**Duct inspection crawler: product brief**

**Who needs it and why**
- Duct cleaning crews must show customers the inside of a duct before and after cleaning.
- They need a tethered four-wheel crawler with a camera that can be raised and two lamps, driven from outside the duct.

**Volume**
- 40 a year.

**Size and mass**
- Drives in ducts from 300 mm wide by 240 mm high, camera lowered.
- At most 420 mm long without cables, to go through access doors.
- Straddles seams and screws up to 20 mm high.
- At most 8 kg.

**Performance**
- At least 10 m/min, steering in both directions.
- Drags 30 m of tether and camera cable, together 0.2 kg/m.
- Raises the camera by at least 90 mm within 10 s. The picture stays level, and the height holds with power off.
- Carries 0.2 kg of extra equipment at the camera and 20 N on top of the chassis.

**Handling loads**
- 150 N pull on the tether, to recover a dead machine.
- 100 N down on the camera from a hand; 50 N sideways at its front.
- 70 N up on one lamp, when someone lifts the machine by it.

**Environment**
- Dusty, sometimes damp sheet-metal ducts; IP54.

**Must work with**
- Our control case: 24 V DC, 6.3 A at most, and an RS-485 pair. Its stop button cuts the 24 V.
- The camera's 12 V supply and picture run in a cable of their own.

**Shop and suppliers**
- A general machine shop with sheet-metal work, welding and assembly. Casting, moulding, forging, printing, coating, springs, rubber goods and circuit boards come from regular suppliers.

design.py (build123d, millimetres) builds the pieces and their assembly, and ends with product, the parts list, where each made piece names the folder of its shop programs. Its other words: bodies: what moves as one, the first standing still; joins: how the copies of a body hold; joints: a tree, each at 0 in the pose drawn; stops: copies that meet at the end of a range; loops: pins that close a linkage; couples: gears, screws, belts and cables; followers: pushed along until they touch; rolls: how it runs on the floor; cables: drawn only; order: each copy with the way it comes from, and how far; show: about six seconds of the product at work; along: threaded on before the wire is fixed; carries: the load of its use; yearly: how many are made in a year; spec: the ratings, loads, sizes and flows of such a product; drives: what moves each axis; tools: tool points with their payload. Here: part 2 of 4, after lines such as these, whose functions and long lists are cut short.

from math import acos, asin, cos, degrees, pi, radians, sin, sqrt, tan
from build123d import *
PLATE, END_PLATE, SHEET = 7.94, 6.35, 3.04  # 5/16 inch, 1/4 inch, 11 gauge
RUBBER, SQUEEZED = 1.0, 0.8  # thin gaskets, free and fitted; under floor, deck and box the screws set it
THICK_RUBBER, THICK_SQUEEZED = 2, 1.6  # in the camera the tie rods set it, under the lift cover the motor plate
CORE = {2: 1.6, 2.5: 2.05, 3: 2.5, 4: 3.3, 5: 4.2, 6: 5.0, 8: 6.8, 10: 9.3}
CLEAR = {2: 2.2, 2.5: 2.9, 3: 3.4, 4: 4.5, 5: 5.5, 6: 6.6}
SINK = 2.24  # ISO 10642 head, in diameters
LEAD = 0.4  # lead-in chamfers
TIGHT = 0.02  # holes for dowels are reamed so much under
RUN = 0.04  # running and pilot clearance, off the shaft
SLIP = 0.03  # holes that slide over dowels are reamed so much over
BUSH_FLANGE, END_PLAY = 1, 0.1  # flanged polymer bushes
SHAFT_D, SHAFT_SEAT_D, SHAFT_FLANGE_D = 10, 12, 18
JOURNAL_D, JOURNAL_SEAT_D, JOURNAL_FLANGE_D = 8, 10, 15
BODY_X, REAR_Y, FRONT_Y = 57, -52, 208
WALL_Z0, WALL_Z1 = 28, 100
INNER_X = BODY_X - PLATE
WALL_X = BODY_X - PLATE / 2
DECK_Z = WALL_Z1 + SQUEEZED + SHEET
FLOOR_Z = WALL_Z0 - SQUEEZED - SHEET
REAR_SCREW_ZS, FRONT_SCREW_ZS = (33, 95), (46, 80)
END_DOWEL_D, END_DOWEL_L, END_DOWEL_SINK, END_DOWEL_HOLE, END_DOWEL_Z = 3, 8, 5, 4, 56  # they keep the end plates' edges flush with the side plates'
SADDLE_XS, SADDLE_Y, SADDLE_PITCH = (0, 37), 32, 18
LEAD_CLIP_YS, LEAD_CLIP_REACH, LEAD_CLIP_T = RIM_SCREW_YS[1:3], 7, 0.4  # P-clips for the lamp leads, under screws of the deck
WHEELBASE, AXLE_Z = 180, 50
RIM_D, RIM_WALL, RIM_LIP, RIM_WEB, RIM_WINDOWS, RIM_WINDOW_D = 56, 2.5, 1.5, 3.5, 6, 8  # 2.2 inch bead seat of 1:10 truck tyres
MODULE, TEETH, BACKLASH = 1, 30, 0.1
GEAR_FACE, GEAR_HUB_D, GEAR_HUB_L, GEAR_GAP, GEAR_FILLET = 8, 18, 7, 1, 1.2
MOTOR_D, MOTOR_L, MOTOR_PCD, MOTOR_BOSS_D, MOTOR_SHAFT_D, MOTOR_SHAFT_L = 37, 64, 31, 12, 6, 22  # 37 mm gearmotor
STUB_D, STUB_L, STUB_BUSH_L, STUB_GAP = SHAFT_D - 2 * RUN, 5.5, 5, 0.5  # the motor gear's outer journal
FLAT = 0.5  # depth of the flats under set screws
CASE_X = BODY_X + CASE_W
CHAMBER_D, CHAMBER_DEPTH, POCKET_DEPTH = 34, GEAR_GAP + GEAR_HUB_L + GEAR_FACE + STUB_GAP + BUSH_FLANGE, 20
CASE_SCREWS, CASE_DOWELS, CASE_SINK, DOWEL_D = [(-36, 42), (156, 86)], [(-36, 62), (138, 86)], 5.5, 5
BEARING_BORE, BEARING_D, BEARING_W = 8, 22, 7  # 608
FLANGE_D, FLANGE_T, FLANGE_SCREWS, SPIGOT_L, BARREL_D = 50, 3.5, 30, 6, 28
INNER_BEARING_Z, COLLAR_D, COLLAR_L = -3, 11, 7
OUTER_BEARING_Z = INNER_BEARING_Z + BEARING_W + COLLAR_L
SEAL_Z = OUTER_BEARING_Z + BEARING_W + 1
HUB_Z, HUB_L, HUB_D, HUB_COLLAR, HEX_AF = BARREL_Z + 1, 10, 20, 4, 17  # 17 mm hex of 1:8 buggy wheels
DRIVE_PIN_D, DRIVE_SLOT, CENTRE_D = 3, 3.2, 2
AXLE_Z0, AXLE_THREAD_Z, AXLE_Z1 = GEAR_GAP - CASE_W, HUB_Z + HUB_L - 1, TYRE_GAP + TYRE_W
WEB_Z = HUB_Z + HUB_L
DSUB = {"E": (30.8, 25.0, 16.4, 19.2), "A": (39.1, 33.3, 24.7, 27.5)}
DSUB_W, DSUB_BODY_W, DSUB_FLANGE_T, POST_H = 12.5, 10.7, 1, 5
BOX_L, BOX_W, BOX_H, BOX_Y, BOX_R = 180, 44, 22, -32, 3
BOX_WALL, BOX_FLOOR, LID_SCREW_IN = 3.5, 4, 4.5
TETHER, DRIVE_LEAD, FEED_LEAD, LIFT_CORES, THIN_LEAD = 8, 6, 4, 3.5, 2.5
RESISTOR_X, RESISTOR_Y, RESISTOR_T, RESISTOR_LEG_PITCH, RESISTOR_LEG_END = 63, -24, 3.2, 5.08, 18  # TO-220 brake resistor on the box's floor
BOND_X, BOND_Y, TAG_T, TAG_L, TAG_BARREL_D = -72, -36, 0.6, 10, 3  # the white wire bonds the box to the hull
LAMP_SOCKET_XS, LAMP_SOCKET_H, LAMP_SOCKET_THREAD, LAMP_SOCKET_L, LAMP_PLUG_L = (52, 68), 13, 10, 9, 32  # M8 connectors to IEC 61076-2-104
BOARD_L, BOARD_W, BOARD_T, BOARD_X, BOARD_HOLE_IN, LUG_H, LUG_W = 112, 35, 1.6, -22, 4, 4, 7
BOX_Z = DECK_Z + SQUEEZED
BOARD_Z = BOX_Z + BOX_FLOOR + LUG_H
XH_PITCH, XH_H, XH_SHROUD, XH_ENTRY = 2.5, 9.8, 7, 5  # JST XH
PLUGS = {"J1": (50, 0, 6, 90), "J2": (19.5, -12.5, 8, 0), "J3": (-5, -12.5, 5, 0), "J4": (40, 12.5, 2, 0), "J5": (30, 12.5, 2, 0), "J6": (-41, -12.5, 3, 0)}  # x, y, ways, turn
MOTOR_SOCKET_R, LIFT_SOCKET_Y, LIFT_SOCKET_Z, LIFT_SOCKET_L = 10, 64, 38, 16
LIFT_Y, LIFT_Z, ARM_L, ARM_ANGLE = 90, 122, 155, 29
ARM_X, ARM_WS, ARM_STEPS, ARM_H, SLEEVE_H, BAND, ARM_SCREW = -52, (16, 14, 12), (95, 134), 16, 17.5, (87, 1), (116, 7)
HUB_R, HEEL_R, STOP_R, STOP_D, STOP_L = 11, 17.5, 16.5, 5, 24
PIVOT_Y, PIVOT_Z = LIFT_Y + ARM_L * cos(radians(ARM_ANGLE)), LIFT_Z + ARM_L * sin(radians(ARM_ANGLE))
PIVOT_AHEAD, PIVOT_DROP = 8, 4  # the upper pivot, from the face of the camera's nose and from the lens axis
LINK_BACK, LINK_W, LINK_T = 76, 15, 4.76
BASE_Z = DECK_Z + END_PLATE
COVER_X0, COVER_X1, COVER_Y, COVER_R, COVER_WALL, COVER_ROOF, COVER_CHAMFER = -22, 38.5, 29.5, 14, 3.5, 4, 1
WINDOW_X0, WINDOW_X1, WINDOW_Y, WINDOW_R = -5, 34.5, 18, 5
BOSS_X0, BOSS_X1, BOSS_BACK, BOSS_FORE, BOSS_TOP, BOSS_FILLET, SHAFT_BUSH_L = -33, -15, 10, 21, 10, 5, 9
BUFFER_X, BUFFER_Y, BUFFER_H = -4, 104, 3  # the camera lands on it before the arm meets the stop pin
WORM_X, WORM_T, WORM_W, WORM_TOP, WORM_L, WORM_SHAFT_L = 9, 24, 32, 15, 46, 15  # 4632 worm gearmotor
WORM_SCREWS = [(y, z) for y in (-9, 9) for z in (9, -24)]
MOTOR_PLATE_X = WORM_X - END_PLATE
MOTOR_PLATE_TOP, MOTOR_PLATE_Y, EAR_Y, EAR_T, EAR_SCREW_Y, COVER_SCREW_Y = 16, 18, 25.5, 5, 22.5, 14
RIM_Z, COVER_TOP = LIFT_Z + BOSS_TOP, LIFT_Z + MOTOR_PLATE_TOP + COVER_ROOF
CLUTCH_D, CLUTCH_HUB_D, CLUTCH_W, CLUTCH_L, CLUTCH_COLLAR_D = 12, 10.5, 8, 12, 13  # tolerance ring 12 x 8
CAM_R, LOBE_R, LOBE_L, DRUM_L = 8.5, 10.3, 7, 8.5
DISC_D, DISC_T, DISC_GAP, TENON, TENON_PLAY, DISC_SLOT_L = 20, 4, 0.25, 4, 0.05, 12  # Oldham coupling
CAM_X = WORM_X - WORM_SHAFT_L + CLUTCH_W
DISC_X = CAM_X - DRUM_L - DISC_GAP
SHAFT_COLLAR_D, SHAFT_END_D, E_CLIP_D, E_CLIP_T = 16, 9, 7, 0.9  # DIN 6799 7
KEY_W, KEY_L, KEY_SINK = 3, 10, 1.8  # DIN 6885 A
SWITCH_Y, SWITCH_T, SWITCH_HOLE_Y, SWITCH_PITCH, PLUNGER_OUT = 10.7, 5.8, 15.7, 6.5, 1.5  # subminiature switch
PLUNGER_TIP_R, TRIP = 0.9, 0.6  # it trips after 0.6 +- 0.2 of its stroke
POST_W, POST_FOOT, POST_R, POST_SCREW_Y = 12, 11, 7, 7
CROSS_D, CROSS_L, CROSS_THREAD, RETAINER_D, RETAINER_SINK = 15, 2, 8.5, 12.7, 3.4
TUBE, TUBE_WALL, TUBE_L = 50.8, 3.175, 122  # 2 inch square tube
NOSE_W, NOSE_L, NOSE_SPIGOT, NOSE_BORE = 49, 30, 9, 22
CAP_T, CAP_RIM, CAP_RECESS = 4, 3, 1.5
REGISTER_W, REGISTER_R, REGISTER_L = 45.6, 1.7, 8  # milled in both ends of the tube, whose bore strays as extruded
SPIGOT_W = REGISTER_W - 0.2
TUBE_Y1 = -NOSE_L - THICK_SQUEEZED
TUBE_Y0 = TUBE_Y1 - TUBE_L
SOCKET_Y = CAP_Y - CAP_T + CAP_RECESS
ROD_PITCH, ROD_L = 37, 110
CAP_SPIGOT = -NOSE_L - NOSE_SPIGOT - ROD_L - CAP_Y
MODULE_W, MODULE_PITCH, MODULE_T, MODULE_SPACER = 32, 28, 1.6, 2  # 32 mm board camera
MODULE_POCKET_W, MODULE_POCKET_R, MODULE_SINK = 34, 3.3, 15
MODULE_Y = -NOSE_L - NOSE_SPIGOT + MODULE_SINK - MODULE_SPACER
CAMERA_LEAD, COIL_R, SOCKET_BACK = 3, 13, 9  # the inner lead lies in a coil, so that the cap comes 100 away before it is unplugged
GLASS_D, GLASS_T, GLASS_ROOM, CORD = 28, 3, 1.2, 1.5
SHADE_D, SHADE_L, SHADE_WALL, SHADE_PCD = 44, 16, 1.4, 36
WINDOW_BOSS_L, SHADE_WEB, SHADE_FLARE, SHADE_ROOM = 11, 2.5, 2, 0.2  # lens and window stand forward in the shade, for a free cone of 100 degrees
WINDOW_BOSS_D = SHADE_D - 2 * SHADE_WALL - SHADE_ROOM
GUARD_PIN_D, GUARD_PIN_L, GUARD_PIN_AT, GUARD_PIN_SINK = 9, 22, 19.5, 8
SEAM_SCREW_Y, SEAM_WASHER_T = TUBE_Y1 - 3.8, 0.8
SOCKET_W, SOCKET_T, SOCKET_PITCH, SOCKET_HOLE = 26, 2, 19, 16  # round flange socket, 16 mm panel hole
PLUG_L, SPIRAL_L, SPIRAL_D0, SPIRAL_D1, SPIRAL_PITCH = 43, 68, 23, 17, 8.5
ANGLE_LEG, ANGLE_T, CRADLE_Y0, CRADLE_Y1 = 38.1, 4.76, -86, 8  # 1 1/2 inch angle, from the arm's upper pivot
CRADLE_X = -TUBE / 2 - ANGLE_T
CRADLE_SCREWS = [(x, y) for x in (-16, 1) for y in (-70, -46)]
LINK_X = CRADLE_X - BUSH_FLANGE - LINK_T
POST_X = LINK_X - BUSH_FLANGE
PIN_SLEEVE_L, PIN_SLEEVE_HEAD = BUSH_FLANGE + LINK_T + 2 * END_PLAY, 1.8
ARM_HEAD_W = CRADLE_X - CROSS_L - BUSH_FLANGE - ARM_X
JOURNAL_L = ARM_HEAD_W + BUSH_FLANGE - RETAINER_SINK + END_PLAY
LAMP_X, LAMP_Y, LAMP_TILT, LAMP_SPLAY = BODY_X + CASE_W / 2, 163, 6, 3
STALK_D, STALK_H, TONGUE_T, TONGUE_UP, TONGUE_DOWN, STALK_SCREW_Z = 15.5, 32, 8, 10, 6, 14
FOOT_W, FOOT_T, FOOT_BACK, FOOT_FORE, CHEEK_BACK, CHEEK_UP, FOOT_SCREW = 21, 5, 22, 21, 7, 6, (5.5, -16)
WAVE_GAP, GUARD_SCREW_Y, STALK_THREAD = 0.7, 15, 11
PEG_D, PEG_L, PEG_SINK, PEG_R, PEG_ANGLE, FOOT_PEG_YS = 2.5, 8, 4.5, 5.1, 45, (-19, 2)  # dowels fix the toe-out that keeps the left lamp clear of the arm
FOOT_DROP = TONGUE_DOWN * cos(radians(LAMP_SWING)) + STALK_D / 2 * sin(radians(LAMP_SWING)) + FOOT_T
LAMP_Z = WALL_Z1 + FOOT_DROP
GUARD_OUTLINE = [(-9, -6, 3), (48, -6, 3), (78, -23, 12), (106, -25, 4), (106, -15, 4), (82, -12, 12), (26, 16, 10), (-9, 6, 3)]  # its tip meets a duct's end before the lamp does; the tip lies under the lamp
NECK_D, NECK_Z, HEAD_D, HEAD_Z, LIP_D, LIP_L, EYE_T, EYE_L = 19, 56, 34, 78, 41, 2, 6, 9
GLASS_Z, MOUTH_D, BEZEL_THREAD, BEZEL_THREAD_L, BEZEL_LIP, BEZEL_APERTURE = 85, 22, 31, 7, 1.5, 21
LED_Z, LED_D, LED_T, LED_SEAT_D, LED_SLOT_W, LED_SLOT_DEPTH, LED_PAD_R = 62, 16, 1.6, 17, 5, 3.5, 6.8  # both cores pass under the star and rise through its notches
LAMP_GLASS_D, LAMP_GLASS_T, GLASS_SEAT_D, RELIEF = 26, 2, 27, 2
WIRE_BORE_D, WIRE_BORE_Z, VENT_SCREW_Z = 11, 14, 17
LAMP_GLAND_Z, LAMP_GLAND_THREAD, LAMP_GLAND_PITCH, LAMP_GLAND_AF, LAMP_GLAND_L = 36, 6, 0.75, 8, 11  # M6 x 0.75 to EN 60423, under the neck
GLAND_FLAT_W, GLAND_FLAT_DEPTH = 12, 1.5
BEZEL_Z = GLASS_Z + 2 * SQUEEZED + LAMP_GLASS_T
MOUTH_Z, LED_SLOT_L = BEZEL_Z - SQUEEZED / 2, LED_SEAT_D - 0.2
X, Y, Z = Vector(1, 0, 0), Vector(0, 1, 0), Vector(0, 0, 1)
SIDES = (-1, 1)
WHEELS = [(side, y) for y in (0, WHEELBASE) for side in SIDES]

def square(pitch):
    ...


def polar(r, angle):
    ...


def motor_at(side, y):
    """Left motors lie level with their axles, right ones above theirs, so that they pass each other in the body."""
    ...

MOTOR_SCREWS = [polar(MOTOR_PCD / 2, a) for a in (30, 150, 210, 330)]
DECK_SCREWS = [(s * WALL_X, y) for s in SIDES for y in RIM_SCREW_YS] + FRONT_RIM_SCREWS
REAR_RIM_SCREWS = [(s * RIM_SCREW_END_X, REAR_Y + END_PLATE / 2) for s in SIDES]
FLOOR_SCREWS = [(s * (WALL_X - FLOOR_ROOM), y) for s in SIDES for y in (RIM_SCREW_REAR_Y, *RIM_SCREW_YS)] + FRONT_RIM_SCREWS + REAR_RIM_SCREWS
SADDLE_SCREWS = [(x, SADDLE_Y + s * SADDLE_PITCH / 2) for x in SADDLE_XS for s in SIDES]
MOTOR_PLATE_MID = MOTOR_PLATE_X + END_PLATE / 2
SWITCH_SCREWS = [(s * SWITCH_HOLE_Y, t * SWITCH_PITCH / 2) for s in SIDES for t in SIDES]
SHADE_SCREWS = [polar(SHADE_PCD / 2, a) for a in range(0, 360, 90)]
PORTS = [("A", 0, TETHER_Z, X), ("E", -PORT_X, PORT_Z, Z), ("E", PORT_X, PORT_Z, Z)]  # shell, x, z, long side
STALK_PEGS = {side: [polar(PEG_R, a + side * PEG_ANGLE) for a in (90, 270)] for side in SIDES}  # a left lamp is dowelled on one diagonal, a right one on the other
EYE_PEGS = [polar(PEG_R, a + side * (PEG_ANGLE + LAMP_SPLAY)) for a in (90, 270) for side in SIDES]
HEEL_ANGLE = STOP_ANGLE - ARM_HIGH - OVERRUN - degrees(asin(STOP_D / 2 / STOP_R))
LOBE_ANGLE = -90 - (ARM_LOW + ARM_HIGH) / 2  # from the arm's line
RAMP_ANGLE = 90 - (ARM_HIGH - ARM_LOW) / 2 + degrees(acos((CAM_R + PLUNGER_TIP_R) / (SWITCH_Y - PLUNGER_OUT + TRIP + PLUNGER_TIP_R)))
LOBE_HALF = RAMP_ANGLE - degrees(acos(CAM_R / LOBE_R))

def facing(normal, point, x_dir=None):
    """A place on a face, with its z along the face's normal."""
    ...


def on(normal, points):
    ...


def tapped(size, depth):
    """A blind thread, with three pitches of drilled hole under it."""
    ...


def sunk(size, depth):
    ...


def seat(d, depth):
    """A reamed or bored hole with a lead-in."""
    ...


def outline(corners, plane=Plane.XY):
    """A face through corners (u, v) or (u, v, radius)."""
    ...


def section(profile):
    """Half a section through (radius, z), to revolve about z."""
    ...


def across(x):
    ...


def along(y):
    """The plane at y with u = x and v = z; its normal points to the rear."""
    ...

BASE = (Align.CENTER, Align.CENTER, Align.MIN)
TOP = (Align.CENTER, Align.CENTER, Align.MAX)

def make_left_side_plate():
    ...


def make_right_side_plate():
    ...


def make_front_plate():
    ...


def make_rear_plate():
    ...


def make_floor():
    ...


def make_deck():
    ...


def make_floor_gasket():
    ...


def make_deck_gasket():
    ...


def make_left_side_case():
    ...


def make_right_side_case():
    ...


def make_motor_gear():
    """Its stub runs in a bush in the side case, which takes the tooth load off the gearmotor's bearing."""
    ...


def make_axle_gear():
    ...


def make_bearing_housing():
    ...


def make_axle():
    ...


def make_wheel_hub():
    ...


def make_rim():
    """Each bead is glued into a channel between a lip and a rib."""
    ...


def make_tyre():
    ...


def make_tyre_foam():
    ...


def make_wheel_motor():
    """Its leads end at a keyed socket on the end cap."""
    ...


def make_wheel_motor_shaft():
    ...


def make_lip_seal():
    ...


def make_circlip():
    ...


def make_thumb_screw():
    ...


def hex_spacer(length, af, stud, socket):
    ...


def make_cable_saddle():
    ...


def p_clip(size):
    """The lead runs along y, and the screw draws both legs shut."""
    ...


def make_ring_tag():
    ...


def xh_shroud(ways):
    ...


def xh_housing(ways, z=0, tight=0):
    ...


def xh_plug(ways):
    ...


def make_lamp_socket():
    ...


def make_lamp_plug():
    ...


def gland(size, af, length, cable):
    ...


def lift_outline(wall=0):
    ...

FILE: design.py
def make_motor_plate():
    z0, foot, leg = BASE_Z - LIFT_Z, WORM_TOP - WORM_L, WINDOW_Y - 3
    half = [(leg, foot, 2), (leg, z0, 1.7), (EAR_Y, z0), (EAR_Y, z0 + EAR_T), (MOTOR_PLATE_Y, z0 + EAR_T, 1.7), (MOTOR_PLATE_Y, MOTOR_PLATE_TOP)]
    with BuildPart() as p:
        extrude(outline(half + [(-y, *rest) for y, *rest in half[::-1]], across(0)), END_PLATE)
        with on(-X, [(0, 0, 0)]):
            Hole(CLUTCH_COLLAR_D / 2 + 0.5, END_PLATE)
        with on(-X, [(0, y, z) for y, z in WORM_SCREWS]):
            sunk(3, END_PLATE)
        with on(-X, [(0, y, z) for y, z in SWITCH_SCREWS]):
            Hole(2 / 2, END_PLATE)
        with on(Z, [(END_PLATE / 2, s * EAR_SCREW_Y, z0 + EAR_T) for s in SIDES]):
            Hole(CLEAR[3] / 2, EAR_T)
        with on(Z, [(END_PLATE / 2, s * COVER_SCREW_Y, MOTOR_PLATE_TOP) for s in SIDES]):
            tapped(3, 7)
    return p.part


def make_lift_cover():
    """Its roof lands on the motor plate, which sets the gasket's squeeze."""
    height = COVER_TOP - RIM_Z - THICK_SQUEEZED
    with BuildPart() as p:
        extrude(lift_outline(), height)
        chamfer(p.faces().sort_by(Axis.Z)[-1].edges(), COVER_CHAMFER)
        extrude(lift_outline(COVER_WALL), height - COVER_ROOF, mode=Mode.SUBTRACT)
        with on(Z, [(MOTOR_PLATE_MID, LIFT_Y + s * COVER_SCREW_Y, height) for s in SIDES]):
            sunk(3, COVER_ROOF)
    return p.part


def make_cover_gasket():
    with BuildPart() as p:
        extrude(lift_outline(), THICK_RUBBER)
        extrude(lift_outline(COVER_WALL), THICK_RUBBER, mode=Mode.SUBTRACT)
    return p.part


# Along the lift shaft, from the arm's outer face
SHAFT_Z0, SHAFT_Z1, COLLAR_Z, E_CLIP_Z = RETAINER_SINK + 0.2, DISC_X - ARM_X, BOSS_X0 - BUSH_FLANGE - END_PLAY - ARM_X, BOSS_X1 + BUSH_FLANGE - ARM_X
KEY_Z, KEY_X, TENON_L, E_GROOVE_W, SHAFT_THREAD = (SHAFT_Z0 + ARM_WS[0]) / 2, SHAFT_D / 2 - KEY_SINK, DISC_T + DISC_GAP, E_CLIP_T + 0.05, 8.5
KEYWAY_X = KEY_X + KEY_W + 0.2


def lift_shaft_profile():
    hub, collar, r, end = (SHAFT_D - TIGHT) / 2, SHAFT_COLLAR_D / 2, (SHAFT_D - RUN) / 2, SHAFT_END_D / 2
    return [(hub - LEAD, SHAFT_Z0), (hub, SHAFT_Z0 + LEAD), (hub, ARM_WS[0]), (collar, ARM_WS[0]), (collar, COLLAR_Z), (r, COLLAR_Z), (r, E_CLIP_Z - 1), (end, E_CLIP_Z), (end, SHAFT_Z1 - LEAD), (end - LEAD, SHAFT_Z1)]


def make_lift_shaft():
    """z runs toward the motor, x along the arm. The arm is keyed and screwed against the collar; a tenon drives at the other end."""
    with BuildPart() as p:
        revolve(section([(0, SHAFT_Z0), *lift_shaft_profile(), (0, SHAFT_Z1)]))
        with Locations((0, 0, E_CLIP_Z)):
            add(ring(E_CLIP_D, SHAFT_D, E_GROOVE_W), mode=Mode.SUBTRACT)
        with Locations(*[(0, s * (TENON + SHAFT_D) / 2, SHAFT_Z1) for s in SIDES]):
            Box(SHAFT_D, SHAFT_D, TENON_L, align=TOP, mode=Mode.SUBTRACT)
        with Locations((KEY_X, 0, KEY_Z)):
            add(make_arm_key(), mode=Mode.SUBTRACT)
        with on(-Z, [(0, 0, SHAFT_Z0)]):
            tapped(4, SHAFT_THREAD)
    return p.part


def make_arm_key():
    with BuildPart() as p:
        with BuildSketch(Plane.YZ):
            SlotOverall(KEY_L, KEY_W, rotation=90)
        extrude(amount=KEY_W)
    return p.part


def make_e_clip():
    with BuildPart() as p:
        add(ring(E_CLIP_D, 2 * E_CLIP_D, E_CLIP_T))
        extrude(outline([(0, -2.9), (2.5, -2.9), (E_CLIP_D, -3.2), (E_CLIP_D, 3.2), (2.5, 2.9), (0, 2.9)]), E_CLIP_T, mode=Mode.SUBTRACT)
    return p.part


def make_coupling_disc():
    """It slides one way on the shaft's tenon and the other on the drum's lugs, so motor and bushes needn't lie in line."""
    with BuildPart() as p:
        with BuildSketch():
            Circle(DISC_D / 2)
            RectangleRounded(DISC_SLOT_L, TENON + TENON_PLAY, 1.3, mode=Mode.SUBTRACT)
            with GridLocations(0, DISC_D, 1, 2):
                RectangleRounded(TENON + TENON_PLAY, DISC_D - 2 * TENON, 1.3, mode=Mode.SUBTRACT)
        extrude(amount=-DISC_T)
    return p.part


def make_clutch_drum():
    """It turns with the arm even when the clutch slips. The lobe presses one limit switch at each end of the travel."""
    with BuildPart() as p:
        with BuildSketch():
            with BuildLine():
                ThreePointArc(*[polar(LOBE_R, LOBE_ANGLE + a) for a in (-LOBE_HALF, 0, LOBE_HALF)])
                ThreePointArc(*[polar(CAM_R, LOBE_ANGLE + a) for a in (RAMP_ANGLE, 180, -RAMP_ANGLE)])
                for s in SIDES:
                    Line(polar(LOBE_R, LOBE_ANGLE + s * LOBE_HALF), polar(CAM_R, LOBE_ANGLE + s * RAMP_ANGLE))
            make_face()
        extrude(amount=-LOBE_L)
        with Locations((0, 0, -LOBE_L)):
            Cylinder(CAM_R, DRUM_L + DISC_T - LOBE_L, align=TOP)
        with Locations(*[(s * (TENON / 2 + CAM_R), 0, -DRUM_L) for s in SIDES]):
            Box(2 * CAM_R, 2 * CAM_R, DISC_T, align=TOP, mode=Mode.SUBTRACT)
        seat(CLUTCH_D, DRUM_L + DISC_T)
    return p.part


def clutch_hub_profile():
    r, collar = CLUTCH_HUB_D / 2, CLUTCH_COLLAR_D / 2
    return [(r - LEAD, -CLUTCH_L), (r, LEAD - CLUTCH_L), (r, CLUTCH_W - CLUTCH_L), (collar, CLUTCH_W - CLUTCH_L), (collar, 0)]


CLUTCH_BORE_R, CLUTCH_FLAT = MOTOR_SHAFT_D / 2 + 0.02, MOTOR_SHAFT_D / 2 - FLAT + 0.02


def make_clutch_hub():
    """Keyed to the motor's D-shaft; the ring round it slips before a hand on the camera can break the worm."""
    with BuildPart() as p:
        revolve(section([(0, -CLUTCH_L), *clutch_hub_profile(), (0, 0)]))
        with BuildSketch():
            Circle(CLUTCH_BORE_R)
            with Locations((CLUTCH_FLAT, 0)):
                Rectangle(1, MOTOR_SHAFT_D, align=(Align.MIN, Align.CENTER), mode=Mode.SUBTRACT)
        extrude(amount=-CLUTCH_L, mode=Mode.SUBTRACT)
    return p.part


def make_tolerance_ring():
    return ring(CLUTCH_HUB_D - 2 * TIGHT, CLUTCH_D + 2 * TIGHT, CLUTCH_W)


def make_lift_arm():
    """x runs from the lift shaft to the camera pivot, z from the outer face inward."""
    h, s, (band, proud), end = ARM_H / 2, SLEEVE_H / 2, BAND, ARM_STEPS[0]
    with BuildPart() as p:
        with BuildSketch() as side_view:
            edge = [(0, s), (band - 4, s, 5), (band, s + proud), (end, s + proud), (end + 5, h, 5), (ARM_L, h)]
            add(outline(edge + [(u, -v, *r) for u, v, *r in edge[::-1]]))
            with Locations((ARM_L, 0)):
                Circle(h)
            Circle(HUB_R)
            add(outline([(0, 0), polar(HEEL_R, HEEL_ANGLE), polar(HEEL_R, HEEL_ANGLE - 15), polar(HUB_R, HEEL_ANGLE - 15 - degrees(acos(HUB_R / HEEL_R)))]))
            roots = [(sqrt(HUB_R**2 - s**2), s), (sqrt(HUB_R**2 - s**2), -s), polar(HUB_R, HEEL_ANGLE)]
            fillet([side_view.vertices().sort_by_distance((*c, 0))[0] for c in roots], 3.3)
        extrude(amount=ARM_WS[0])
        for x, w in zip(ARM_STEPS, ARM_WS[1:]):
            with Locations((x, 0, w)):
                Box(ARM_L, 2 * SLEEVE_H, ARM_WS[0], align=(Align.MIN, Align.CENTER, Align.MIN), mode=Mode.SUBTRACT)
        with Locations((ARM_L, 0, 0)):
            Cylinder(h, ARM_HEAD_W, align=BASE)
        with Locations((0, 0, ARM_WS[0])):
            seat(SHAFT_D, ARM_WS[0])
        Box(KEYWAY_X, KEY_W, ARM_WS[0], align=(Align.MIN, Align.CENTER, Align.MIN), mode=Mode.SUBTRACT)
        with Locations((ARM_L, 0, ARM_HEAD_W)):
            seat(JOURNAL_SEAT_D, ARM_HEAD_W)
        with on(-Z, [(0, 0, 0), (ARM_L, 0, 0)]):
            Hole(RETAINER_D / 2, RETAINER_SINK)
        with on(Y, [(ARM_SCREW[0], h, ARM_SCREW[1])]):
            tapped(3, 7)
    return p.part


def make_level_link():
    with BuildPart() as p:
        with BuildSketch():
            with Locations((ARM_L / 2, 0)):
                SlotCenterToCenter(ARM_L, LINK_W)
        extrude(amount=LINK_T)
        with on(-Z, [(0, 0), (ARM_L, 0)]):
            Hole(JOURNAL_SEAT_D / 2, LINK_T)
    return p.part


def make_link_post():
    z0 = DECK_Z - LIFT_Z
    with BuildPart() as p:
        extrude(outline([(-POST_FOOT, z0), (POST_FOOT, z0), (POST_FOOT, -POST_R, 6), (POST_R - 1, POST_R, 6), (1 - POST_R, POST_R, 6), (-POST_FOOT, -POST_R, 6)], across(0)), -POST_W)
        with on(X, [(0, 0, 0)]):
            Hole(4 / 2, POST_W)
        with on(-Z, [(-POST_W / 2, s * POST_SCREW_Y, z0) for s in SIDES]):
            tapped(3, 8)
    return p.part


def pivot_sleeve_profile():
    r = (JOURNAL_D - RUN) / 2
    return [(r - 0.2, 0), (r, 0.2), (r, PIN_SLEEVE_L), (6, PIN_SLEEVE_L), (6, PIN_SLEEVE_L + PIN_SLEEVE_HEAD)]


def make_pivot_sleeve():
    with BuildPart() as p:
        revolve(section([(4.1 / 2, 0), *pivot_sleeve_profile(), (4.1 / 2, PIN_SLEEVE_L + PIN_SLEEVE_HEAD)]))
    return p.part


def cross_piece_profile():
    r, end = (JOURNAL_D - RUN) / 2, CROSS_L + JOURNAL_L
    return [(CROSS_D / 2, 0), (CROSS_D / 2, CROSS_L), (r, CROSS_L), (r, end - LEAD), (r - LEAD, end)]


def make_cross_piece():
    with BuildPart() as p:
        revolve(section([(CORE[4] / 2, 0), *cross_piece_profile(), (CORE[4] / 2, CROSS_L + JOURNAL_L)]))
        with Locations(facing(-Z, (0, 0, 0)), (0, 0, CROSS_L + JOURNAL_L)):
            Hole(4 / 2, CROSS_THREAD)
    return p.part


def make_lift_motor():
    """z runs out along the shaft, y up."""
    with BuildPart() as p:
        with BuildSketch():
            with Locations((0, WORM_TOP - WORM_L / 2)):
                RectangleRounded(WORM_W, WORM_L, 2)
        extrude(amount=-WORM_T)
        Hole(MOTOR_SHAFT_D / 2 + 0.02, 8)
        with Locations(*WORM_SCREWS):
            Hole(3 / 2, 7)
        with on(-Y, [(0, WORM_TOP - WORM_L, -WORM_T / 2)]):
            Cylinder(12, 31, align=BASE)
            Cylinder(3.5, 33, align=BASE)
            with GridLocations(17, 0, 2, 1):
                Box(0.6, 2.5, 35, align=BASE)
    return p.part


def make_limit_switch():
    """y runs from the lift shaft's centre out to the terminals, x from the mounting face."""
    with BuildPart() as p:
        with Locations((-SWITCH_T / 2, SWITCH_Y, 0)):
            Box(SWITCH_T, 6.5, 12.8, align=(Align.CENTER, Align.MIN, Align.CENTER))
            with Locations((0, 0, -5), (0, 0, 0), (0, 0, 5)):
                Box(0.9, 9.5, 0.5, align=(Align.CENTER, Align.MIN, Align.CENTER))
        with on(-Y, [(-SWITCH_T / 2, SWITCH_Y, 0)]):
            Hole(1.05, 2.5 + PLUNGER_OUT)
        with on(X, [(0, SWITCH_HOLE_Y, s * SWITCH_PITCH / 2) for s in SIDES]):
            Hole(2.1 / 2, SWITCH_T)
    return p.part


def make_switch_plunger():
    with BuildPart() as p:
        revolve(section([(0, -2.5), (1, -2.5), (1, PLUNGER_OUT, PLUNGER_TIP_R), (0, PLUNGER_OUT)]))
    return p.part


# ---- camera; from the face of its nose, on the lens axis
def make_cradle():
    """From the arm's upper pivot."""
    z0 = PIVOT_DROP - TUBE / 2 - ANGLE_T
    with BuildPart() as p:
        extrude(outline([(CRADLE_X + u, z0 + v) for u, v in ((0, 0), (ANGLE_LEG, 0), (ANGLE_LEG, ANGLE_T), (ANGLE_T, ANGLE_T), (ANGLE_T, ANGLE_LEG), (0, ANGLE_LEG))], along(CRADLE_Y1)), CRADLE_Y1 - CRADLE_Y0)
        top, waist = CRADLE_Y1, -CRADLE_Y1
        with BuildSketch(across(CRADLE_X)):
            with Locations(((CRADLE_Y0 + CRADLE_Y1) / 2, z0)):
                Rectangle(2 * ARM_L, 2 * ANGLE_LEG + 2)
            add(outline([(CRADLE_Y0, z0 - ANGLE_LEG), (CRADLE_Y1, z0 - ANGLE_LEG), (CRADLE_Y1, top, 7.5), (-CRADLE_Y1, top, 7.5), (-16, waist, 8),
                         (16 - LINK_BACK, waist, 8), (CRADLE_Y1 - LINK_BACK, top, 7.5), (CRADLE_Y0, top, 7.5)]), mode=Mode.SUBTRACT)
        extrude(amount=ANGLE_T, mode=Mode.SUBTRACT)
        with on(X, [(-TUBE / 2, 0, 0)]):
            sunk(4, ANGLE_T)
        with on(-X, [(CRADLE_X, -LINK_BACK, 0)]):
            Hole(4 / 2, ANGLE_T)
        with on(-Z, [(x, y - PIVOT_AHEAD, z0) for x, y in CRADLE_SCREWS]):
            sunk(3, ANGLE_T)
    return p.part


def make_camera_tube():
    with BuildPart() as p:
        with BuildSketch(along(TUBE_Y1)):
            RectangleRounded(TUBE, TUBE, TUBE_WALL)
            Rectangle(TUBE - 2 * TUBE_WALL, TUBE - 2 * TUBE_WALL, mode=Mode.SUBTRACT)
        extrude(amount=TUBE_L)
        for y in (TUBE_Y1, TUBE_Y0 + REGISTER_L):
            with BuildSketch(along(y)):
                RectangleRounded(REGISTER_W, REGISTER_W, REGISTER_R)
            extrude(amount=REGISTER_L, mode=Mode.SUBTRACT)
        with on(-Z, [(x, y, -TUBE / 2) for x, y in CRADLE_SCREWS]):
            Hole(3 / 2, TUBE_WALL)
        with on(Z, [(0, SEAM_SCREW_Y, TUBE / 2)]):
            Hole(CLEAR[2.5] / 2, TUBE_WALL)
    return p.part


def make_camera_nose():
    back = -NOSE_L - NOSE_SPIGOT
    with BuildPart() as p:
        with BuildSketch(along(0)):
            RectangleRounded(NOSE_W, NOSE_W, 2.5)
        extrude(amount=NOSE_L)
        with BuildSketch(along(-NOSE_L)):
            RectangleRounded(SPIGOT_W, SPIGOT_W, 2)
        extrude(amount=NOSE_SPIGOT)
        chamfer(p.faces().sort_by(Axis.Y)[0].edges(), LEAD)
        with BuildSketch(along(WINDOW_BOSS_L)):
            Circle(WINDOW_BOSS_D / 2)
        extrude(amount=WINDOW_BOSS_L)
        with BuildSketch(along(back + MODULE_SINK)):
            RectangleRounded(MODULE_POCKET_W, MODULE_POCKET_W, MODULE_POCKET_R)
        extrude(amount=MODULE_SINK, mode=Mode.SUBTRACT)
        with on(Y, [(0, WINDOW_BOSS_L, 0)]):
            CounterBoreHole(NOSE_BORE / 2, GLASS_D / 2 + GLASS_ROOM, GLASS_T + 2 * SQUEEZED, WINDOW_BOSS_L - back)
        with on(Y, [(x, WINDOW_BOSS_L, z) for x, z in SHADE_SCREWS]):
            tapped(2.5, 6.5)
        with on(Y, [(-GUARD_PIN_AT, 0, GUARD_PIN_AT)]):
            tapped(3, 7.5)
        with on(-Y, [(x, back, z) for x, z in square(ROD_PITCH)]):
            tapped(3, 7.5)
        with on(-Y, [(x, back + MODULE_SINK, z) for x, z in square(MODULE_PITCH)]):
            tapped(2, 5.5)
        with on(Z, [(0, SEAM_SCREW_Y, SPIGOT_W / 2)]):
            Hole(2.5 / 2, SPIGOT_W / 2)
    return p.part


def make_camera_cap():
    with BuildPart() as p:
        with BuildSketch(along(0)):
            RectangleRounded(TUBE, TUBE, TUBE_WALL)
        extrude(amount=CAP_T)
        with BuildSketch(along(0)):
            RectangleRounded(SPIGOT_W, SPIGOT_W, 2)
        extrude(amount=-CAP_SPIGOT)
        chamfer(p.faces().sort_by(Axis.Y)[-1].edges(), LEAD)
        with BuildSketch(along(-CAP_T)):
            RectangleRounded(TUBE - 2 * CAP_RIM, TUBE - 2 * CAP_RIM, 2.6)
        extrude(amount=-CAP_RECESS, mode=Mode.SUBTRACT)
        y, depth = CAP_RECESS - CAP_T, CAP_T + CAP_SPIGOT - CAP_RECESS
        with on(-Y, [(0, y, 0)]):
            Hole(SOCKET_HOLE / 2, depth)
        with on(-Y, [(x, y, z) for x, z in square(SOCKET_PITCH)]):
            tapped(2.5, 4.8)
        with on(-Y, [(x, y, z) for x, z in square(ROD_PITCH)]):
            Hole(CLEAR[3] / 2, depth)
    return p.part


def make_camera_gasket():
    with BuildPart() as p:
        with BuildSketch():
            RectangleRounded(TUBE, TUBE, TUBE_WALL)
            RectangleRounded(SPIGOT_W + 0.2, SPIGOT_W + 0.2, 2, mode=Mode.SUBTRACT)
        extrude(amount=THICK_RUBBER)
    return p.part


def shade_bore():
    """From the mouth to the end of the skirt."""
    r, aperture, web = SHADE_D / 2 - SHADE_WALL, NOSE_BORE / 2, WINDOW_BOSS_L + SHADE_WEB
    return [(r, SHADE_L), (r, web), (aperture + SHADE_FLARE, web), (aperture, web - SHADE_FLARE), (aperture, WINDOW_BOSS_L), (r, WINDOW_BOSS_L), (r, SHADE_ROOM)]


def make_lens_shade():
    """Its skirt goes over the nose's boss, and its web lands there and clamps the window."""
    with BuildPart() as p:
        revolve(section([(SHADE_D / 2, SHADE_ROOM), (SHADE_D / 2, SHADE_L), *shade_bore()]))
        with on(-Z, [(x, y, WINDOW_BOSS_L) for x, y in SHADE_SCREWS]):
            Hole(2.7 / 2, SHADE_WEB)
    return p.part


def make_guard_pin():
    """It meets the end of a duct before the lens does."""
    with BuildPart() as p:
        Cylinder(GUARD_PIN_D / 2, GUARD_PIN_L, align=BASE)
        chamfer(p.edges().sort_by(Axis.Z)[-1], 0.6)
        with Locations((0, 0, GUARD_PIN_L)):
            CounterBoreHole(CLEAR[3] / 2, 3, GUARD_PIN_SINK, GUARD_PIN_L)
    return p.part


def make_camera_module():
    with BuildPart() as p:
        with BuildSketch():
            RectangleRounded(MODULE_W, MODULE_W, 2)
        extrude(amount=-MODULE_T)
        with Locations(*square(MODULE_PITCH)):
            Hole(CLEAR[2] / 2, MODULE_T)
        Box(14, 14, 9, align=BASE)
        Cylinder(6, 25, align=BASE)  # M12 x 0.5 lens
        revolve(section([(0, 25), (7.5, 25), (7.5, 32), (5, 32), (4, 31), (0, 31)]))
        Box(20, 14, 3.5, align=TOP)
        with on(-Z, [(0, 0, -MODULE_T)]):
            add(xh_shroud(4))
        with on(-Z, [(0, 0, -MODULE_T - XH_SHROUD)]):
            add(xh_housing(4, -XH_ENTRY), mode=Mode.SUBTRACT)
    return p.part


def make_camera_socket():
    with BuildPart() as p:
        with BuildSketch():
            RectangleRounded(SOCKET_W, SOCKET_W, 3)
            with Locations(*square(SOCKET_PITCH)):
                Circle(2.7 / 2, mode=Mode.SUBTRACT)
        extrude(amount=SOCKET_T)
        Cylinder(20 / 2, 14, align=BASE)
        Cylinder(SOCKET_HOLE / 2 - 0.1, SOCKET_BACK, align=TOP)
        with on(-Z, [(0, 0, -SOCKET_BACK)]):
            add(xh_shroud(4))
        with on(-Z, [(0, 0, -SOCKET_BACK - XH_SHROUD)]):
            add(xh_housing(4, -XH_ENTRY), mode=Mode.SUBTRACT)
    return p.part


def make_camera_plug():
    with BuildPart() as p:
        revolve(section([(10, 5), (11.8, 5, 0.8), (11.8, 16, 0.8), (10.6, 16), (10.6, 29), (9.5, 33), (9.5, PLUG_L), (7, PLUG_L), (7, PLUG_L - 8), (5, PLUG_L - 8), (5, 24), (0, 24), (0, 14), (10, 14)]))
        with BuildSketch(along(-4)):
            with Locations((0, PLUG_L - 5)):
                SlotOverall(38, 9)
                Rectangle(16, 10, mode=Mode.SUBTRACT)
        extrude(amount=-8)
        with Locations(*[(s * 15, 0, PLUG_L - 5) for s in SIDES]):
            Cylinder(2.8, 13, rotation=(90, 0, 0))
        with Locations(*[(s * 11.5, 0, 27) for s in SIDES]):
            Box(4, 5, 18)
    return p.part


def make_cable_guard():
    radius = lambda z: (SPIRAL_D0 + (SPIRAL_D1 - SPIRAL_D0) * z / SPIRAL_L) / 2
    with BuildPart() as p:
        revolve(section([(5, -8), (7, -8), (7, 0), (radius(0), 0, 2), (radius(SPIRAL_L), SPIRAL_L, 0.8), (6.5, SPIRAL_L), (5, SPIRAL_L - 12)]))
        for k in range(1, round(SPIRAL_L / SPIRAL_PITCH)):
            with Locations((0, 0, k * SPIRAL_PITCH + 1)):
                Torus(radius(k * SPIRAL_PITCH) + 0.2, 1.3, rotation=(0, -11, 0), mode=Mode.SUBTRACT)
    return p.part


# ---- lamps
def make_lamp_foot():
    """From the aiming pivot."""
    with BuildPart() as p:
        with BuildSketch(Plane.XY.offset(-FOOT_DROP)):
            with Locations((0, (FOOT_FORE - FOOT_BACK) / 2)):
                RectangleRounded(FOOT_W, FOOT_FORE + FOOT_BACK, 1.5)
        extrude(amount=FOOT_DROP + CHEEK_UP)
        with Locations((0, -CHEEK_BACK, FOOT_T - FOOT_DROP)):
            Box(FOOT_W, FOOT_BACK, 2 * FOOT_DROP, align=(Align.CENTER, Align.MAX, Align.MIN), mode=Mode.SUBTRACT)
            Box(TONGUE_T + WAVE_GAP, 2 * FOOT_FORE, 2 * FOOT_DROP, align=(Align.CENTER, Align.MIN, Align.MIN), mode=Mode.SUBTRACT)
        with on(-Z, [(s * FOOT_SCREW[0], FOOT_SCREW[1], -FOOT_DROP) for s in SIDES]):
            Hole(CLEAR[4] / 2, FOOT_T)
        with on(-Z, [(0, y, -FOOT_DROP) for y in FOOT_PEG_YS]):
            Hole((PEG_D + SLIP) / 2, FOOT_T)
        with on(X, [(FOOT_W / 2, 0, 0)]):
            Hole(6.1 / 2, FOOT_W)
        with on(X, [(FOOT_W / 2, GUARD_SCREW_Y, 0)]):
            Hole(3 / 2, FOOT_W)
    return p.part


def make_lamp_guard():
    with BuildPart() as p:
        extrude(outline(GUARD_OUTLINE), SHEET)
        for d, u in ((CLEAR[6], 0), (CLEAR[3], GUARD_SCREW_Y)):
            with on(-Z, [(u, 0)]):
                Hole(d / 2, SHEET)
    return p.part


def make_lamp_stalk():
    """The corners of the tongue meet the foot at both ends of the aim."""
    with BuildPart() as p:
        with Locations((0, 0, -TONGUE_DOWN)):
            Cylinder(STALK_D / 2, STALK_H + TONGUE_DOWN, align=BASE)
            with GridLocations(TONGUE_T + STALK_D, 0, 2, 1):
                Box(STALK_D, STALK_D, TONGUE_DOWN + TONGUE_UP, align=BASE, mode=Mode.SUBTRACT)
        with on(X, [(TONGUE_T / 2, 0, 0)]):
            Hole(6.1 / 2, TONGUE_T)
        with Locations((0, 0, STALK_H)):
            tapped(5, STALK_THREAD)
        with Locations(*[(x, y, STALK_H) for side in SIDES for x, y in STALK_PEGS[side]]):
            Hole((PEG_D - TIGHT) / 2, PEG_SINK)
        with on(-Y, [(0, -STALK_D / 2, STALK_SCREW_Z)]):
            tapped(2, 5)
    return p.part


def lamp_outside():
    t = BEZEL_THREAD / 2
    return [(NECK_D / 2, NECK_Z), (HEAD_D / 2, HEAD_Z - 0.5), (HEAD_D / 2, HEAD_Z), (t - 0.7, HEAD_Z), (t - 0.7, HEAD_Z + RELIEF), (t, HEAD_Z + RELIEF), (t, MOUTH_Z - 0.6), (t - 0.6, MOUTH_Z)]

def lamp_bore():
    g = GLASS_SEAT_D / 2
    return [(g + 0.2, MOUTH_Z), (g, MOUTH_Z - 0.2), (g, GLASS_Z), (MOUTH_D / 2, GLASS_Z), (MOUTH_D / 2, HEAD_Z), (LED_SEAT_D / 2, LED_Z + 2), (LED_SEAT_D / 2, LED_Z), (WIRE_BORE_D / 2, LED_Z)]


def make_lamp_body():
    """z runs along the beam from the clamp screw, y up."""
    with BuildPart() as p:
        with BuildSketch(Plane.XZ):
            with BuildLine():
                CenterArc((0, 0), NECK_D / 2, -90, 90)
                Polyline((NECK_D / 2, 0), *lamp_outside(), *lamp_bore(), (WIRE_BORE_D / 2, WIRE_BORE_Z), (0, WIRE_BORE_Z), (0, -NECK_D / 2))
            make_face()
        revolve()
        with Locations(*[(0, s * (EYE_T + NECK_D) / 2, EYE_L) for s in SIDES]):
            Box(NECK_D, NECK_D, 2 * NECK_D, align=TOP, mode=Mode.SUBTRACT)
        with BuildSketch(Plane.XY.offset(LED_Z)):
            SlotOverall(LED_SLOT_L, LED_SLOT_W)
        extrude(amount=-LED_SLOT_DEPTH, mode=Mode.SUBTRACT)
        with on(Y, [(0, EYE_T / 2, 0)]):
            Hole(CLEAR[5] / 2, EYE_T)
        with on(Y, [(x, EYE_T / 2, z) for x, z in EYE_PEGS]):
            Hole((PEG_D + SLIP) / 2, EYE_T)
        with on(Y, [(0, NECK_D / 2, VENT_SCREW_Z)]):
            Hole(2.5 / 2, NECK_D / 2)  # lets the air out as the bezel goes on; a screw then shuts it
        with on(-Y, [(0, GLAND_FLAT_DEPTH - NECK_D / 2, LAMP_GLAND_Z)]):
            Box(NECK_D, GLAND_FLAT_W, GLAND_FLAT_DEPTH, align=BASE, mode=Mode.SUBTRACT)
            Hole(LAMP_GLAND_THREAD / 2, NECK_D / 2 - GLAND_FLAT_DEPTH)
    return p.part


def make_lamp_bezel():
    """It carries the flare on to the lip, and clamps glass and reflector."""
    length = BEZEL_Z - HEAD_Z
    end, t, aperture = length + BEZEL_LIP, BEZEL_THREAD / 2, BEZEL_APERTURE / 2
    with BuildPart() as p:
        revolve(section([(t + LEAD, 0), (HEAD_D / 2, 0), (LIP_D / 2, end - LIP_L), (LIP_D / 2, end), (aperture, end), (aperture, length), (t, length), (t, LEAD)]))
    return p.part


def make_led():
    with BuildPart() as p:
        with BuildSketch():
            Circle(LED_D / 2)
            with GridLocations(LED_D, 0, 2, 1):
                SlotOverall(4.4, 3, mode=Mode.SUBTRACT)
        extrude(amount=LED_T)
        with Locations(*[(*polar(LED_PAD_R, a), LED_T) for a in (30, 210)]):
            Cylinder(1, 0.2, align=BASE)
        revolve(section([(0, 1), (2.8, 1), (2.8, 5, 2.5), (0, 5)]))
    return p.part


def make_reflector():
    z0, z1, r = LED_Z + LED_T, GLASS_Z, MOUTH_D / 2 - 0.1
    with BuildPart() as p:
        revolve(section([(3.5, z0), (4.8, z0), (8.8, HEAD_Z - 4), (r - 0.3, z1 - 2), (r, z1 - 2), (r, z1), (r - 1.3, z1), (7.8, HEAD_Z - 4)]))
    return p.part


def make_buffer():
    with BuildPart() as p:
        Cone(4.2, 5, BUFFER_H, align=TOP)
    return p.part


# ---- standard parts
def ring(bore, outside, width):
    with BuildPart() as p:
        Cylinder(outside / 2, width, align=BASE)
        if bore:
            Cylinder(bore / 2, width, align=BASE, mode=Mode.SUBTRACT)
    return p.part


def make_window_gasket():
    return ring(NOSE_BORE, GLASS_D + 1, RUBBER)


def make_lamp_gasket():
    return ring(MOUTH_D - 2, GLASS_SEAT_D - 0.2, RUBBER)


def o_ring(bore, cord=CORD):
    with BuildPart() as p:
        Torus((bore + cord) / 2, cord / 2)
    return p.part


def bush(bore, outside, flange, length):
    with BuildPart() as p:
        revolve(section([(bore / 2, BUSH_FLANGE), (flange / 2, BUSH_FLANGE), (flange / 2, 0), (outside / 2, 0), (outside / 2, BUSH_FLANGE - length), (bore / 2, BUSH_FLANGE - length)]))
    return p.part


def dowel(d, length):
    with BuildPart() as p:
        Cylinder(d / 2, length, align=BASE)
        chamfer(p.edges().filter_by(GeomType.CIRCLE), d / 10)
    return p.part


def screw(standard, d, length):
    if standard == "ISO4762":
        r, h, key = {2: (1.9, 2, 1.5), 2.5: (2.25, 2.5, 2), 3: (2.75, 3, 2.5), 4: (3.5, 4, 3)}[d]
        head = [(d / 2, 0), (r, 0), (r, 0.9 * h), (0.91 * r, h)]
    elif standard == "ISO7380":
        r, h, key = {3: (2.85, 1.65, 2), 4: (3.8, 2.2, 2.5), 6: (5.25, 3.3, 4)}[d]
        head = [(d / 2, 0), (r, 0), (r, 0.15 * h), (0.91 * r, 0.4 * h), (0.68 * r, 0.78 * h), (0.42 * r, h)]
    elif standard == "ISO7045":
        r, h, key = {2: (2, 1.6, 0), 2.5: (2.5, 2.1, 0), 3: (2.8, 2.4, 0), 4: (4, 3.1, 0), 5: (4.75, 3.7, 0)}[d]
        head = [(d / 2, 0), (r, 0), (r, 0.45 * h), (0.86 * r, 0.76 * h), (0.58 * r, h)]
    elif standard == "ISO10642":
        r, h, key = SINK * d / 2, 0, {3: 2, 4: 2.5}[d]
        head = [(d / 2, d / 2 - r), (r, 0)]
    else:
        h, key, head = 0, d / 2, [(d / 2, 0)]
    with BuildPart() as p:
        revolve(section([(0, -length), (0.38 * d, -length), (d / 2, 0.12 * d - length), *head, (0, h)]))
        with BuildSketch(Plane.XY.offset(h)):
            if key:
                RegularPolygon(key / 2, 6, major_radius=False)
            else:
                Rectangle(d, d / 5)
                Rectangle(d / 5, d)
        extrude(amount=-0.42 * d, mode=Mode.SUBTRACT)
    return p.part


def lock_nut(d):
    af, h = {4: (7, 3.2), 6: (10, 5.2)}[d]
    with BuildPart() as p:
        with BuildSketch():
            RegularPolygon(af / 2, 6, major_radius=False)
        extrude(amount=h)
        with Locations((0, 0, h)):
            Cone(0.47 * af, 0.4 * af, 1.8, align=BASE)
        Cylinder(d / 2, h + 1.8, align=BASE, mode=Mode.SUBTRACT)
    return p.part


SCREWS = {
    "Motor screw": ("ISO10642", 3, 12), "Gear screw": ("ISO4026", 4, 5), "Case screw": ("ISO4762", 4, 25), "Housing screw": ("ISO4762", 3, 35),
    "End plate screw": ("ISO7045", 3, 12), "Floor screw": ("ISO10642", 3, 10), "Deck screw": ("ISO7380", 3, 10), "Rear deck screw": ("ISO10642", 3, 10), "Saddle screw": ("ISO7045", 4, 12),
    "Box screw": ("ISO7380", 3, 16), "Board screw": ("ISO7045", 3, 6), "Lid screw": ("ISO10642", 3, 12), "Resistor screw": ("ISO7045", 3, 8), "Bond screw": ("ISO7045", 3, 5),
    "Base screw": ("ISO4762", 4, 8), "Arm screw": ("ISO7380", 3, 6), "Lift motor screw": ("ISO10642", 3, 12), "Switch screw": ("ISO4762", 2, 10),
    "Ear screw": ("ISO4762", 3, 10), "Cover screw": ("ISO10642", 3, 10), "Post screw": ("ISO4762", 3, 10),
    "Link screw": ("ISO7380", 4, 12), "Retainer screw": ("ISO7380", 4, 8), "Cross piece screw": ("ISO10642", 4, 12), "Cradle screw": ("ISO10642", 3, 8),
    "Cap screw": ("ISO7380", 3, 16), "Module screw": ("ISO4762", 2, 8), "Socket screw": ("ISO7045", 2.5, 6), "Shade screw": ("ISO4762", 2.5, 8), "Seam screw": ("ISO7045", 2.5, 8), "Guard pin screw": ("ISO4762", 3, 20),
    "Foot screw": ("ISO7045", 4, 12), "Aim screw": ("ISO7380", 6, 35), "Guard screw": ("ISO7380", 3, 8), "Lamp screw": ("ISO7045", 5, 16), "Vent screw": ("ISO7045", 2.5, 5), "Stalk screw": ("ISO7045", 2, 4),
}

# ---- places
AXLES = [facing(side * X, (side * CASE_X, y, AXLE_Z)) for side, y in WHEELS]
MOTORS = [facing(side * X, (side * INNER_X, *motor_at(side, y))) for side, y in WHEELS]
MOTOR_CANS = [at * Rot(0, 0, 90 + 90 * side) for at, (side, _) in zip(MOTORS, WHEELS)]  # sockets downward
MOTOR_SOCKETS = [at * facing(-Z, (0, MOTOR_SOCKET_R, 3 - MOTOR_L - XH_SHROUD)) for at in MOTOR_CANS]
LIFT_SOCKET = facing(Y, (INNER_X - 4, LIFT_SOCKET_Y, LIFT_SOCKET_Z), Z)
MOTOR_SHAFTS = [at * Rot(0, 0, 180 / TEETH) for at in MOTORS]
MOTOR_GEARS = [at * Pos(0, 0, PLATE + GEAR_GAP) for at in MOTOR_SHAFTS]
AXLE_GEARS = [at * Pos(0, 0, AXLE_Z0) for at in AXLES]
SOCKETS = [facing(-Y, (x, REAR_Y, z), long_side) for _, x, z, long_side in PORTS]
JACKS = [[at * Pos(s * DSUB[port[0]][1] / 2, 0) for s in SIDES] for at, port in zip(SOCKETS, PORTS)]
END_SCREWS = [facing(n, (s * WALL_X, y, z), s * X) for n, y, zs in ((Y, FRONT_Y, FRONT_SCREW_ZS), (-Y, REAR_Y, REAR_SCREW_ZS)) for s in SIDES for z in zs]
BONDED_SCREW = 6  # top left on the rear plate
TAGS = [facing(-Z, (BOND_X, BOND_Y, BOX_Z), -Y), END_SCREWS[BONDED_SCREW - 1]]
LEAD_CLIPS = {s: [facing(Z, (s * WALL_X, y, DECK_Z), s * X) for y in LEAD_CLIP_YS] for s in SIDES}
CROSSING_CLIP = facing(Z, (*SADDLE_SCREWS[1], DECK_Z), Y)
BOX = Pos(0, BOX_Y, BOX_Z)
RESISTOR = Pos(RESISTOR_X, RESISTOR_Y, BOX_Z + BOX_FLOOR)
BOARD = Pos(BOARD_X, BOX_Y, BOARD_Z)
XH = {ref: BOARD * Pos(x, y, BOARD_T) * Rot(0, 0, turn) for ref, (x, y, _, turn) in PLUGS.items()}
ARM = facing(X, (ARM_X, LIFT_Y, LIFT_Z)) * Rot(0, 0, ARM_ANGLE)
DRUM = ARM * Pos(0, 0, CAM_X - ARM_X)
RETAINERS = [ARM * facing(-Z, (x, 0, z)) for x, z in ((ARM_L, RETAINER_SINK - END_PLAY), (0, RETAINER_SINK))]
LAMP_SOCKETS = [BOX * facing(Y, (x, BOX_W / 2, LAMP_SOCKET_H)) for x in LAMP_SOCKET_XS]
LINK = facing(X, (LINK_X, LIFT_Y - LINK_BACK, LIFT_Z)) * Rot(0, 0, ARM_ANGLE)
LINK_PINS = [facing(X, (POST_X, LIFT_Y - LINK_BACK, LIFT_Z)), facing(-X, (CRADLE_X, PIVOT_Y - LINK_BACK, PIVOT_Z))]
MOTOR_PLATE = Pos(MOTOR_PLATE_X, LIFT_Y, LIFT_Z)
SWITCHES = [MOTOR_PLATE * Rot(turn, 0, 0) for turn in (180, 0)]
CRADLE = Pos(0, PIVOT_Y, PIVOT_Z)
CAMERA = CRADLE * Pos(0, -PIVOT_AHEAD, PIVOT_DROP)
WINDOW = CAMERA * facing(Y, (0, WINDOW_BOSS_L, 0))
CAMERA_MODULE, CAMERA_SOCKET = CAMERA * facing(Y, (0, MODULE_Y, 0)), CAMERA * facing(-Y, (0, SOCKET_Y, 0))
CAMERA_HEADERS = [at * facing(-Z, (0, 0, -back - XH_SHROUD)) for at, back in ((CAMERA_MODULE, MODULE_T), (CAMERA_SOCKET, SOCKET_BACK))]
FEET = [Pos(side * LAMP_X, LAMP_Y, LAMP_Z) for side in SIDES]
STALKS = [at * Pos(side * WAVE_GAP / 2, 0) * Rot(LAMP_TILT, 0, 0) for at, side in zip(FEET, SIDES)]
LAMPS = [at * Rot(0, 0, -side * LAMP_SPLAY) * facing(Y, (0, 0, STALK_H + EYE_T / 2), -X) for at, side in zip(STALKS, SIDES)]
LAMP_GLANDS = [at * facing(-Y, (0, GLAND_FLAT_DEPTH - NECK_D / 2, LAMP_GLAND_Z)) for at in LAMPS]
GAP, THICK_GAP = (RUBBER - SQUEEZED) / 2, (THICK_RUBBER - THICK_SQUEEZED) / 2

if __name__ == "__main__":
    bolt = {name: screw(*size) for name, size in SCREWS.items()}
    housing, axle, hub, rim, tyre, foam = make_bearing_housing(), make_axle(), make_wheel_hub(), make_rim(), make_tyre(), make_tyre_foam()
    wheel_motor, wheel_shaft, motor_gear, axle_gear = make_wheel_motor(), make_wheel_motor_shaft(), make_motor_gear(), make_axle_gear()
    inner_ring, outer_ring, seal, circlip = ring(BEARING_BORE, 12.5, BEARING_W), ring(12.6, BEARING_D, BEARING_W), make_lip_seal(), make_circlip()
    drive_pin, wheel_washer, wheel_nut, case_dowel = dowel(DRIVE_PIN_D, 16), ring(6.4, 12, 1.6), lock_nut(6), dowel(DOWEL_D, 14)
    jack_post, thumb_screw, saddle = hex_spacer(POST_H, 4.75, 6, 4.5), make_thumb_screw(), make_cable_saddle()
    lamp_socket, lamp_plug, lamp_connector, motor_plug = make_lamp_socket(), make_lamp_plug(), xh_plug(2), xh_housing(2, -XH_ENTRY, 2 * TIGHT)
    gear_bush, retainer, peg = bush(SHAFT_D, SHAFT_SEAT_D, SHAFT_FLANGE_D, STUB_BUSH_L), ring(4.3, 12, 1), dowel(PEG_D, PEG_L)
    shaft_bush, link_bush, sleeve = bush(SHAFT_D, SHAFT_SEAT_D, SHAFT_FLANGE_D, SHAFT_BUSH_L), bush(JOURNAL_D, JOURNAL_SEAT_D, JOURNAL_FLANGE_D, 5.5), make_pivot_sleeve()
    switch, plunger = make_limit_switch(), make_switch_plunger()
    camera_gasket, window_gasket, tie_rod, spacer = make_camera_gasket(), make_window_gasket(), hex_spacer(ROD_L, 5.5, 6, 10), ring(CLEAR[2], 4, MODULE_SPACER)
    foot, guard, stalk, lamp, bezel, led, reflector = make_lamp_foot(), make_lamp_guard(), make_lamp_stalk(), make_lamp_body(), make_lamp_bezel(), make_led(), make_reflector()
    lamp_glass, lamp_gasket, lamp_gland = ring(0, LAMP_GLASS_D, LAMP_GLASS_T), make_lamp_gasket(), gland(LAMP_GLAND_THREAD, LAMP_GLAND_AF, LAMP_GLAND_L, THIN_LEAD)
    end_dowel, lead_clip, ring_tag, camera_lead_plug = dowel(END_DOWEL_D, END_DOWEL_L), p_clip(3), make_ring_tag(), xh_housing(4, -XH_ENTRY, 2 * TIGHT)
    lamp_washer, wave_washer, aim_nut = ring(5.3, 15, 1.2), ring(6.4, 12, 0.5), lock_nut(6)

    assembly = Compound(children=[
        Pos(-WALL_X, 0) * make_left_side_plate(),  # Left side plate-1
        Pos(WALL_X, 0) * make_right_side_plate(),  # Right side plate-1
        Pos(0, FRONT_Y) * make_front_plate(),  # Front plate-1
        Pos(0, REAR_Y) * make_rear_plate(),  # Rear plate-1
        *[facing(n, (s * WALL_X, y, END_DOWEL_Z)) * Pos(0, 0, -END_PLATE - END_DOWEL_SINK) * end_dowel for s in SIDES for n, y in ((Y, FRONT_Y), (-Y, REAR_Y))],  # End dowel
        *[at * Pos(0, 0, TAG_T * (k == BONDED_SCREW)) * bolt["End plate screw"] for k, at in enumerate(END_SCREWS, 1)],  # End plate screw
        Pos(0, 0, FLOOR_Z) * make_floor(),  # Floor-1
        Pos(0, 0, FLOOR_Z + SHEET - GAP) * make_floor_gasket(),  # Floor gasket-1
        *[facing(-Z, (x, y, FLOOR_Z)) * bolt["Floor screw"] for x, y in FLOOR_SCREWS],  # Floor screw
        Pos(0, 0, DECK_Z - SHEET) * make_deck(),  # Deck-1
        Pos(0, 0, WALL_Z1 - GAP) * make_deck_gasket(),  # Deck gasket-1
        *[Pos(x, y, DECK_Z + 2 * LEAD_CLIP_T * (y in LEAD_CLIP_YS)) * bolt["Deck screw"] for x, y in DECK_SCREWS],  # Deck screw
        *[Pos(x, y, DECK_Z) * bolt["Rear deck screw"] for x, y in REAR_RIM_SCREWS],  # Rear deck screw
        *[at * lead_clip for s in SIDES for at in LEAD_CLIPS[s]],  # Lead clip
        CROSSING_CLIP * p_clip(4),  # Crossing clip-1
        *[Pos(x, SADDLE_Y, DECK_Z - SHEET) * saddle for x in SADDLE_XS],  # Cable saddle
        *[Pos(*spot, DECK_Z + 2 * LEAD_CLIP_T * (spot == SADDLE_SCREWS[1])) * bolt["Saddle screw"] for spot in SADDLE_SCREWS],  # Saddle screw
        Pos(-BODY_X, 0) * make_left_side_case(),  # Left side case-1
        Pos(BODY_X, 0) * make_right_side_case(),  # Right side case-1
        *[facing(s * X, (s * (BODY_X - 7), y, z)) * case_dowel for s in SIDES for y, z in CASE_DOWELS],  # Case dowel
        *[facing(s * X, (s * (CASE_X - CASE_SINK), y, z)) * bolt["Case screw"] for s in SIDES for y, z in CASE_SCREWS],  # Case screw

        *[at * wheel_motor for at in MOTOR_CANS],  # Wheel motor
        *[at * motor_plug for at in MOTOR_SOCKETS],  # Motor plug
        *[at * wheel_shaft for at in MOTOR_SHAFTS],  # Wheel motor shaft
        *[at * Pos(u, v, PLATE) * bolt["Motor screw"] for at in MOTORS for u, v in MOTOR_SCREWS],  # Motor screw
        *[at * motor_gear for at in MOTOR_GEARS],  # Motor gear
        *[at * facing(-Z, (0, 0, PLATE + CHAMBER_DEPTH)) * gear_bush for at in MOTORS],  # Gear bush
        *[at * axle_gear for at in AXLE_GEARS],  # Axle gear
        *[at * facing(X, (d / 2 - FLAT + 5, 0, GEAR_HUB_L / 2)) * bolt["Gear screw"] for d, gears in ((MOTOR_SHAFT_D, MOTOR_GEARS), (BEARING_BORE, AXLE_GEARS)) for at in gears],  # Gear screw
        *[at * housing for at in AXLES],  # Bearing housing
        *[at * Pos(u, v, FLANGE_T) * bolt["Housing screw"] for at in AXLES for u, v in square(FLANGE_SCREWS)],  # Housing screw
        *[at * Pos(0, 0, z) * outer_ring for at in AXLES for z in (INNER_BEARING_Z, OUTER_BEARING_Z)],  # Bearing outer ring
        *[at * Pos(0, 0, z) * inner_ring for at in AXLES for z in (INNER_BEARING_Z, OUTER_BEARING_Z)],  # Bearing inner ring
        *[at * Pos(0, 0, INNER_BEARING_Z) * circlip for at in AXLES],  # Circlip
        *[at * Pos(0, 0, SEAL_Z) * seal for at in AXLES],  # Lip seal
        *[at * axle for at in AXLES],  # Axle
        *[at * facing(X, (-8, 0, HUB_Z + DRIVE_PIN_D / 2)) * drive_pin for at in AXLES],  # Drive pin
        *[at * Pos(0, 0, HUB_Z) * hub for at in AXLES],  # Wheel hub
        *[at * rim for at in AXLES],  # Rim
        *[at * tyre for at in AXLES],  # Tyre
        *[at * foam for at in AXLES],  # Tyre foam
        *[at * Pos(0, 0, WEB_Z + RIM_WEB) * wheel_washer for at in AXLES],  # Wheel washer
        *[at * Pos(0, 0, WEB_Z + RIM_WEB + 1.6) * wheel_nut for at in AXLES],  # Wheel nut
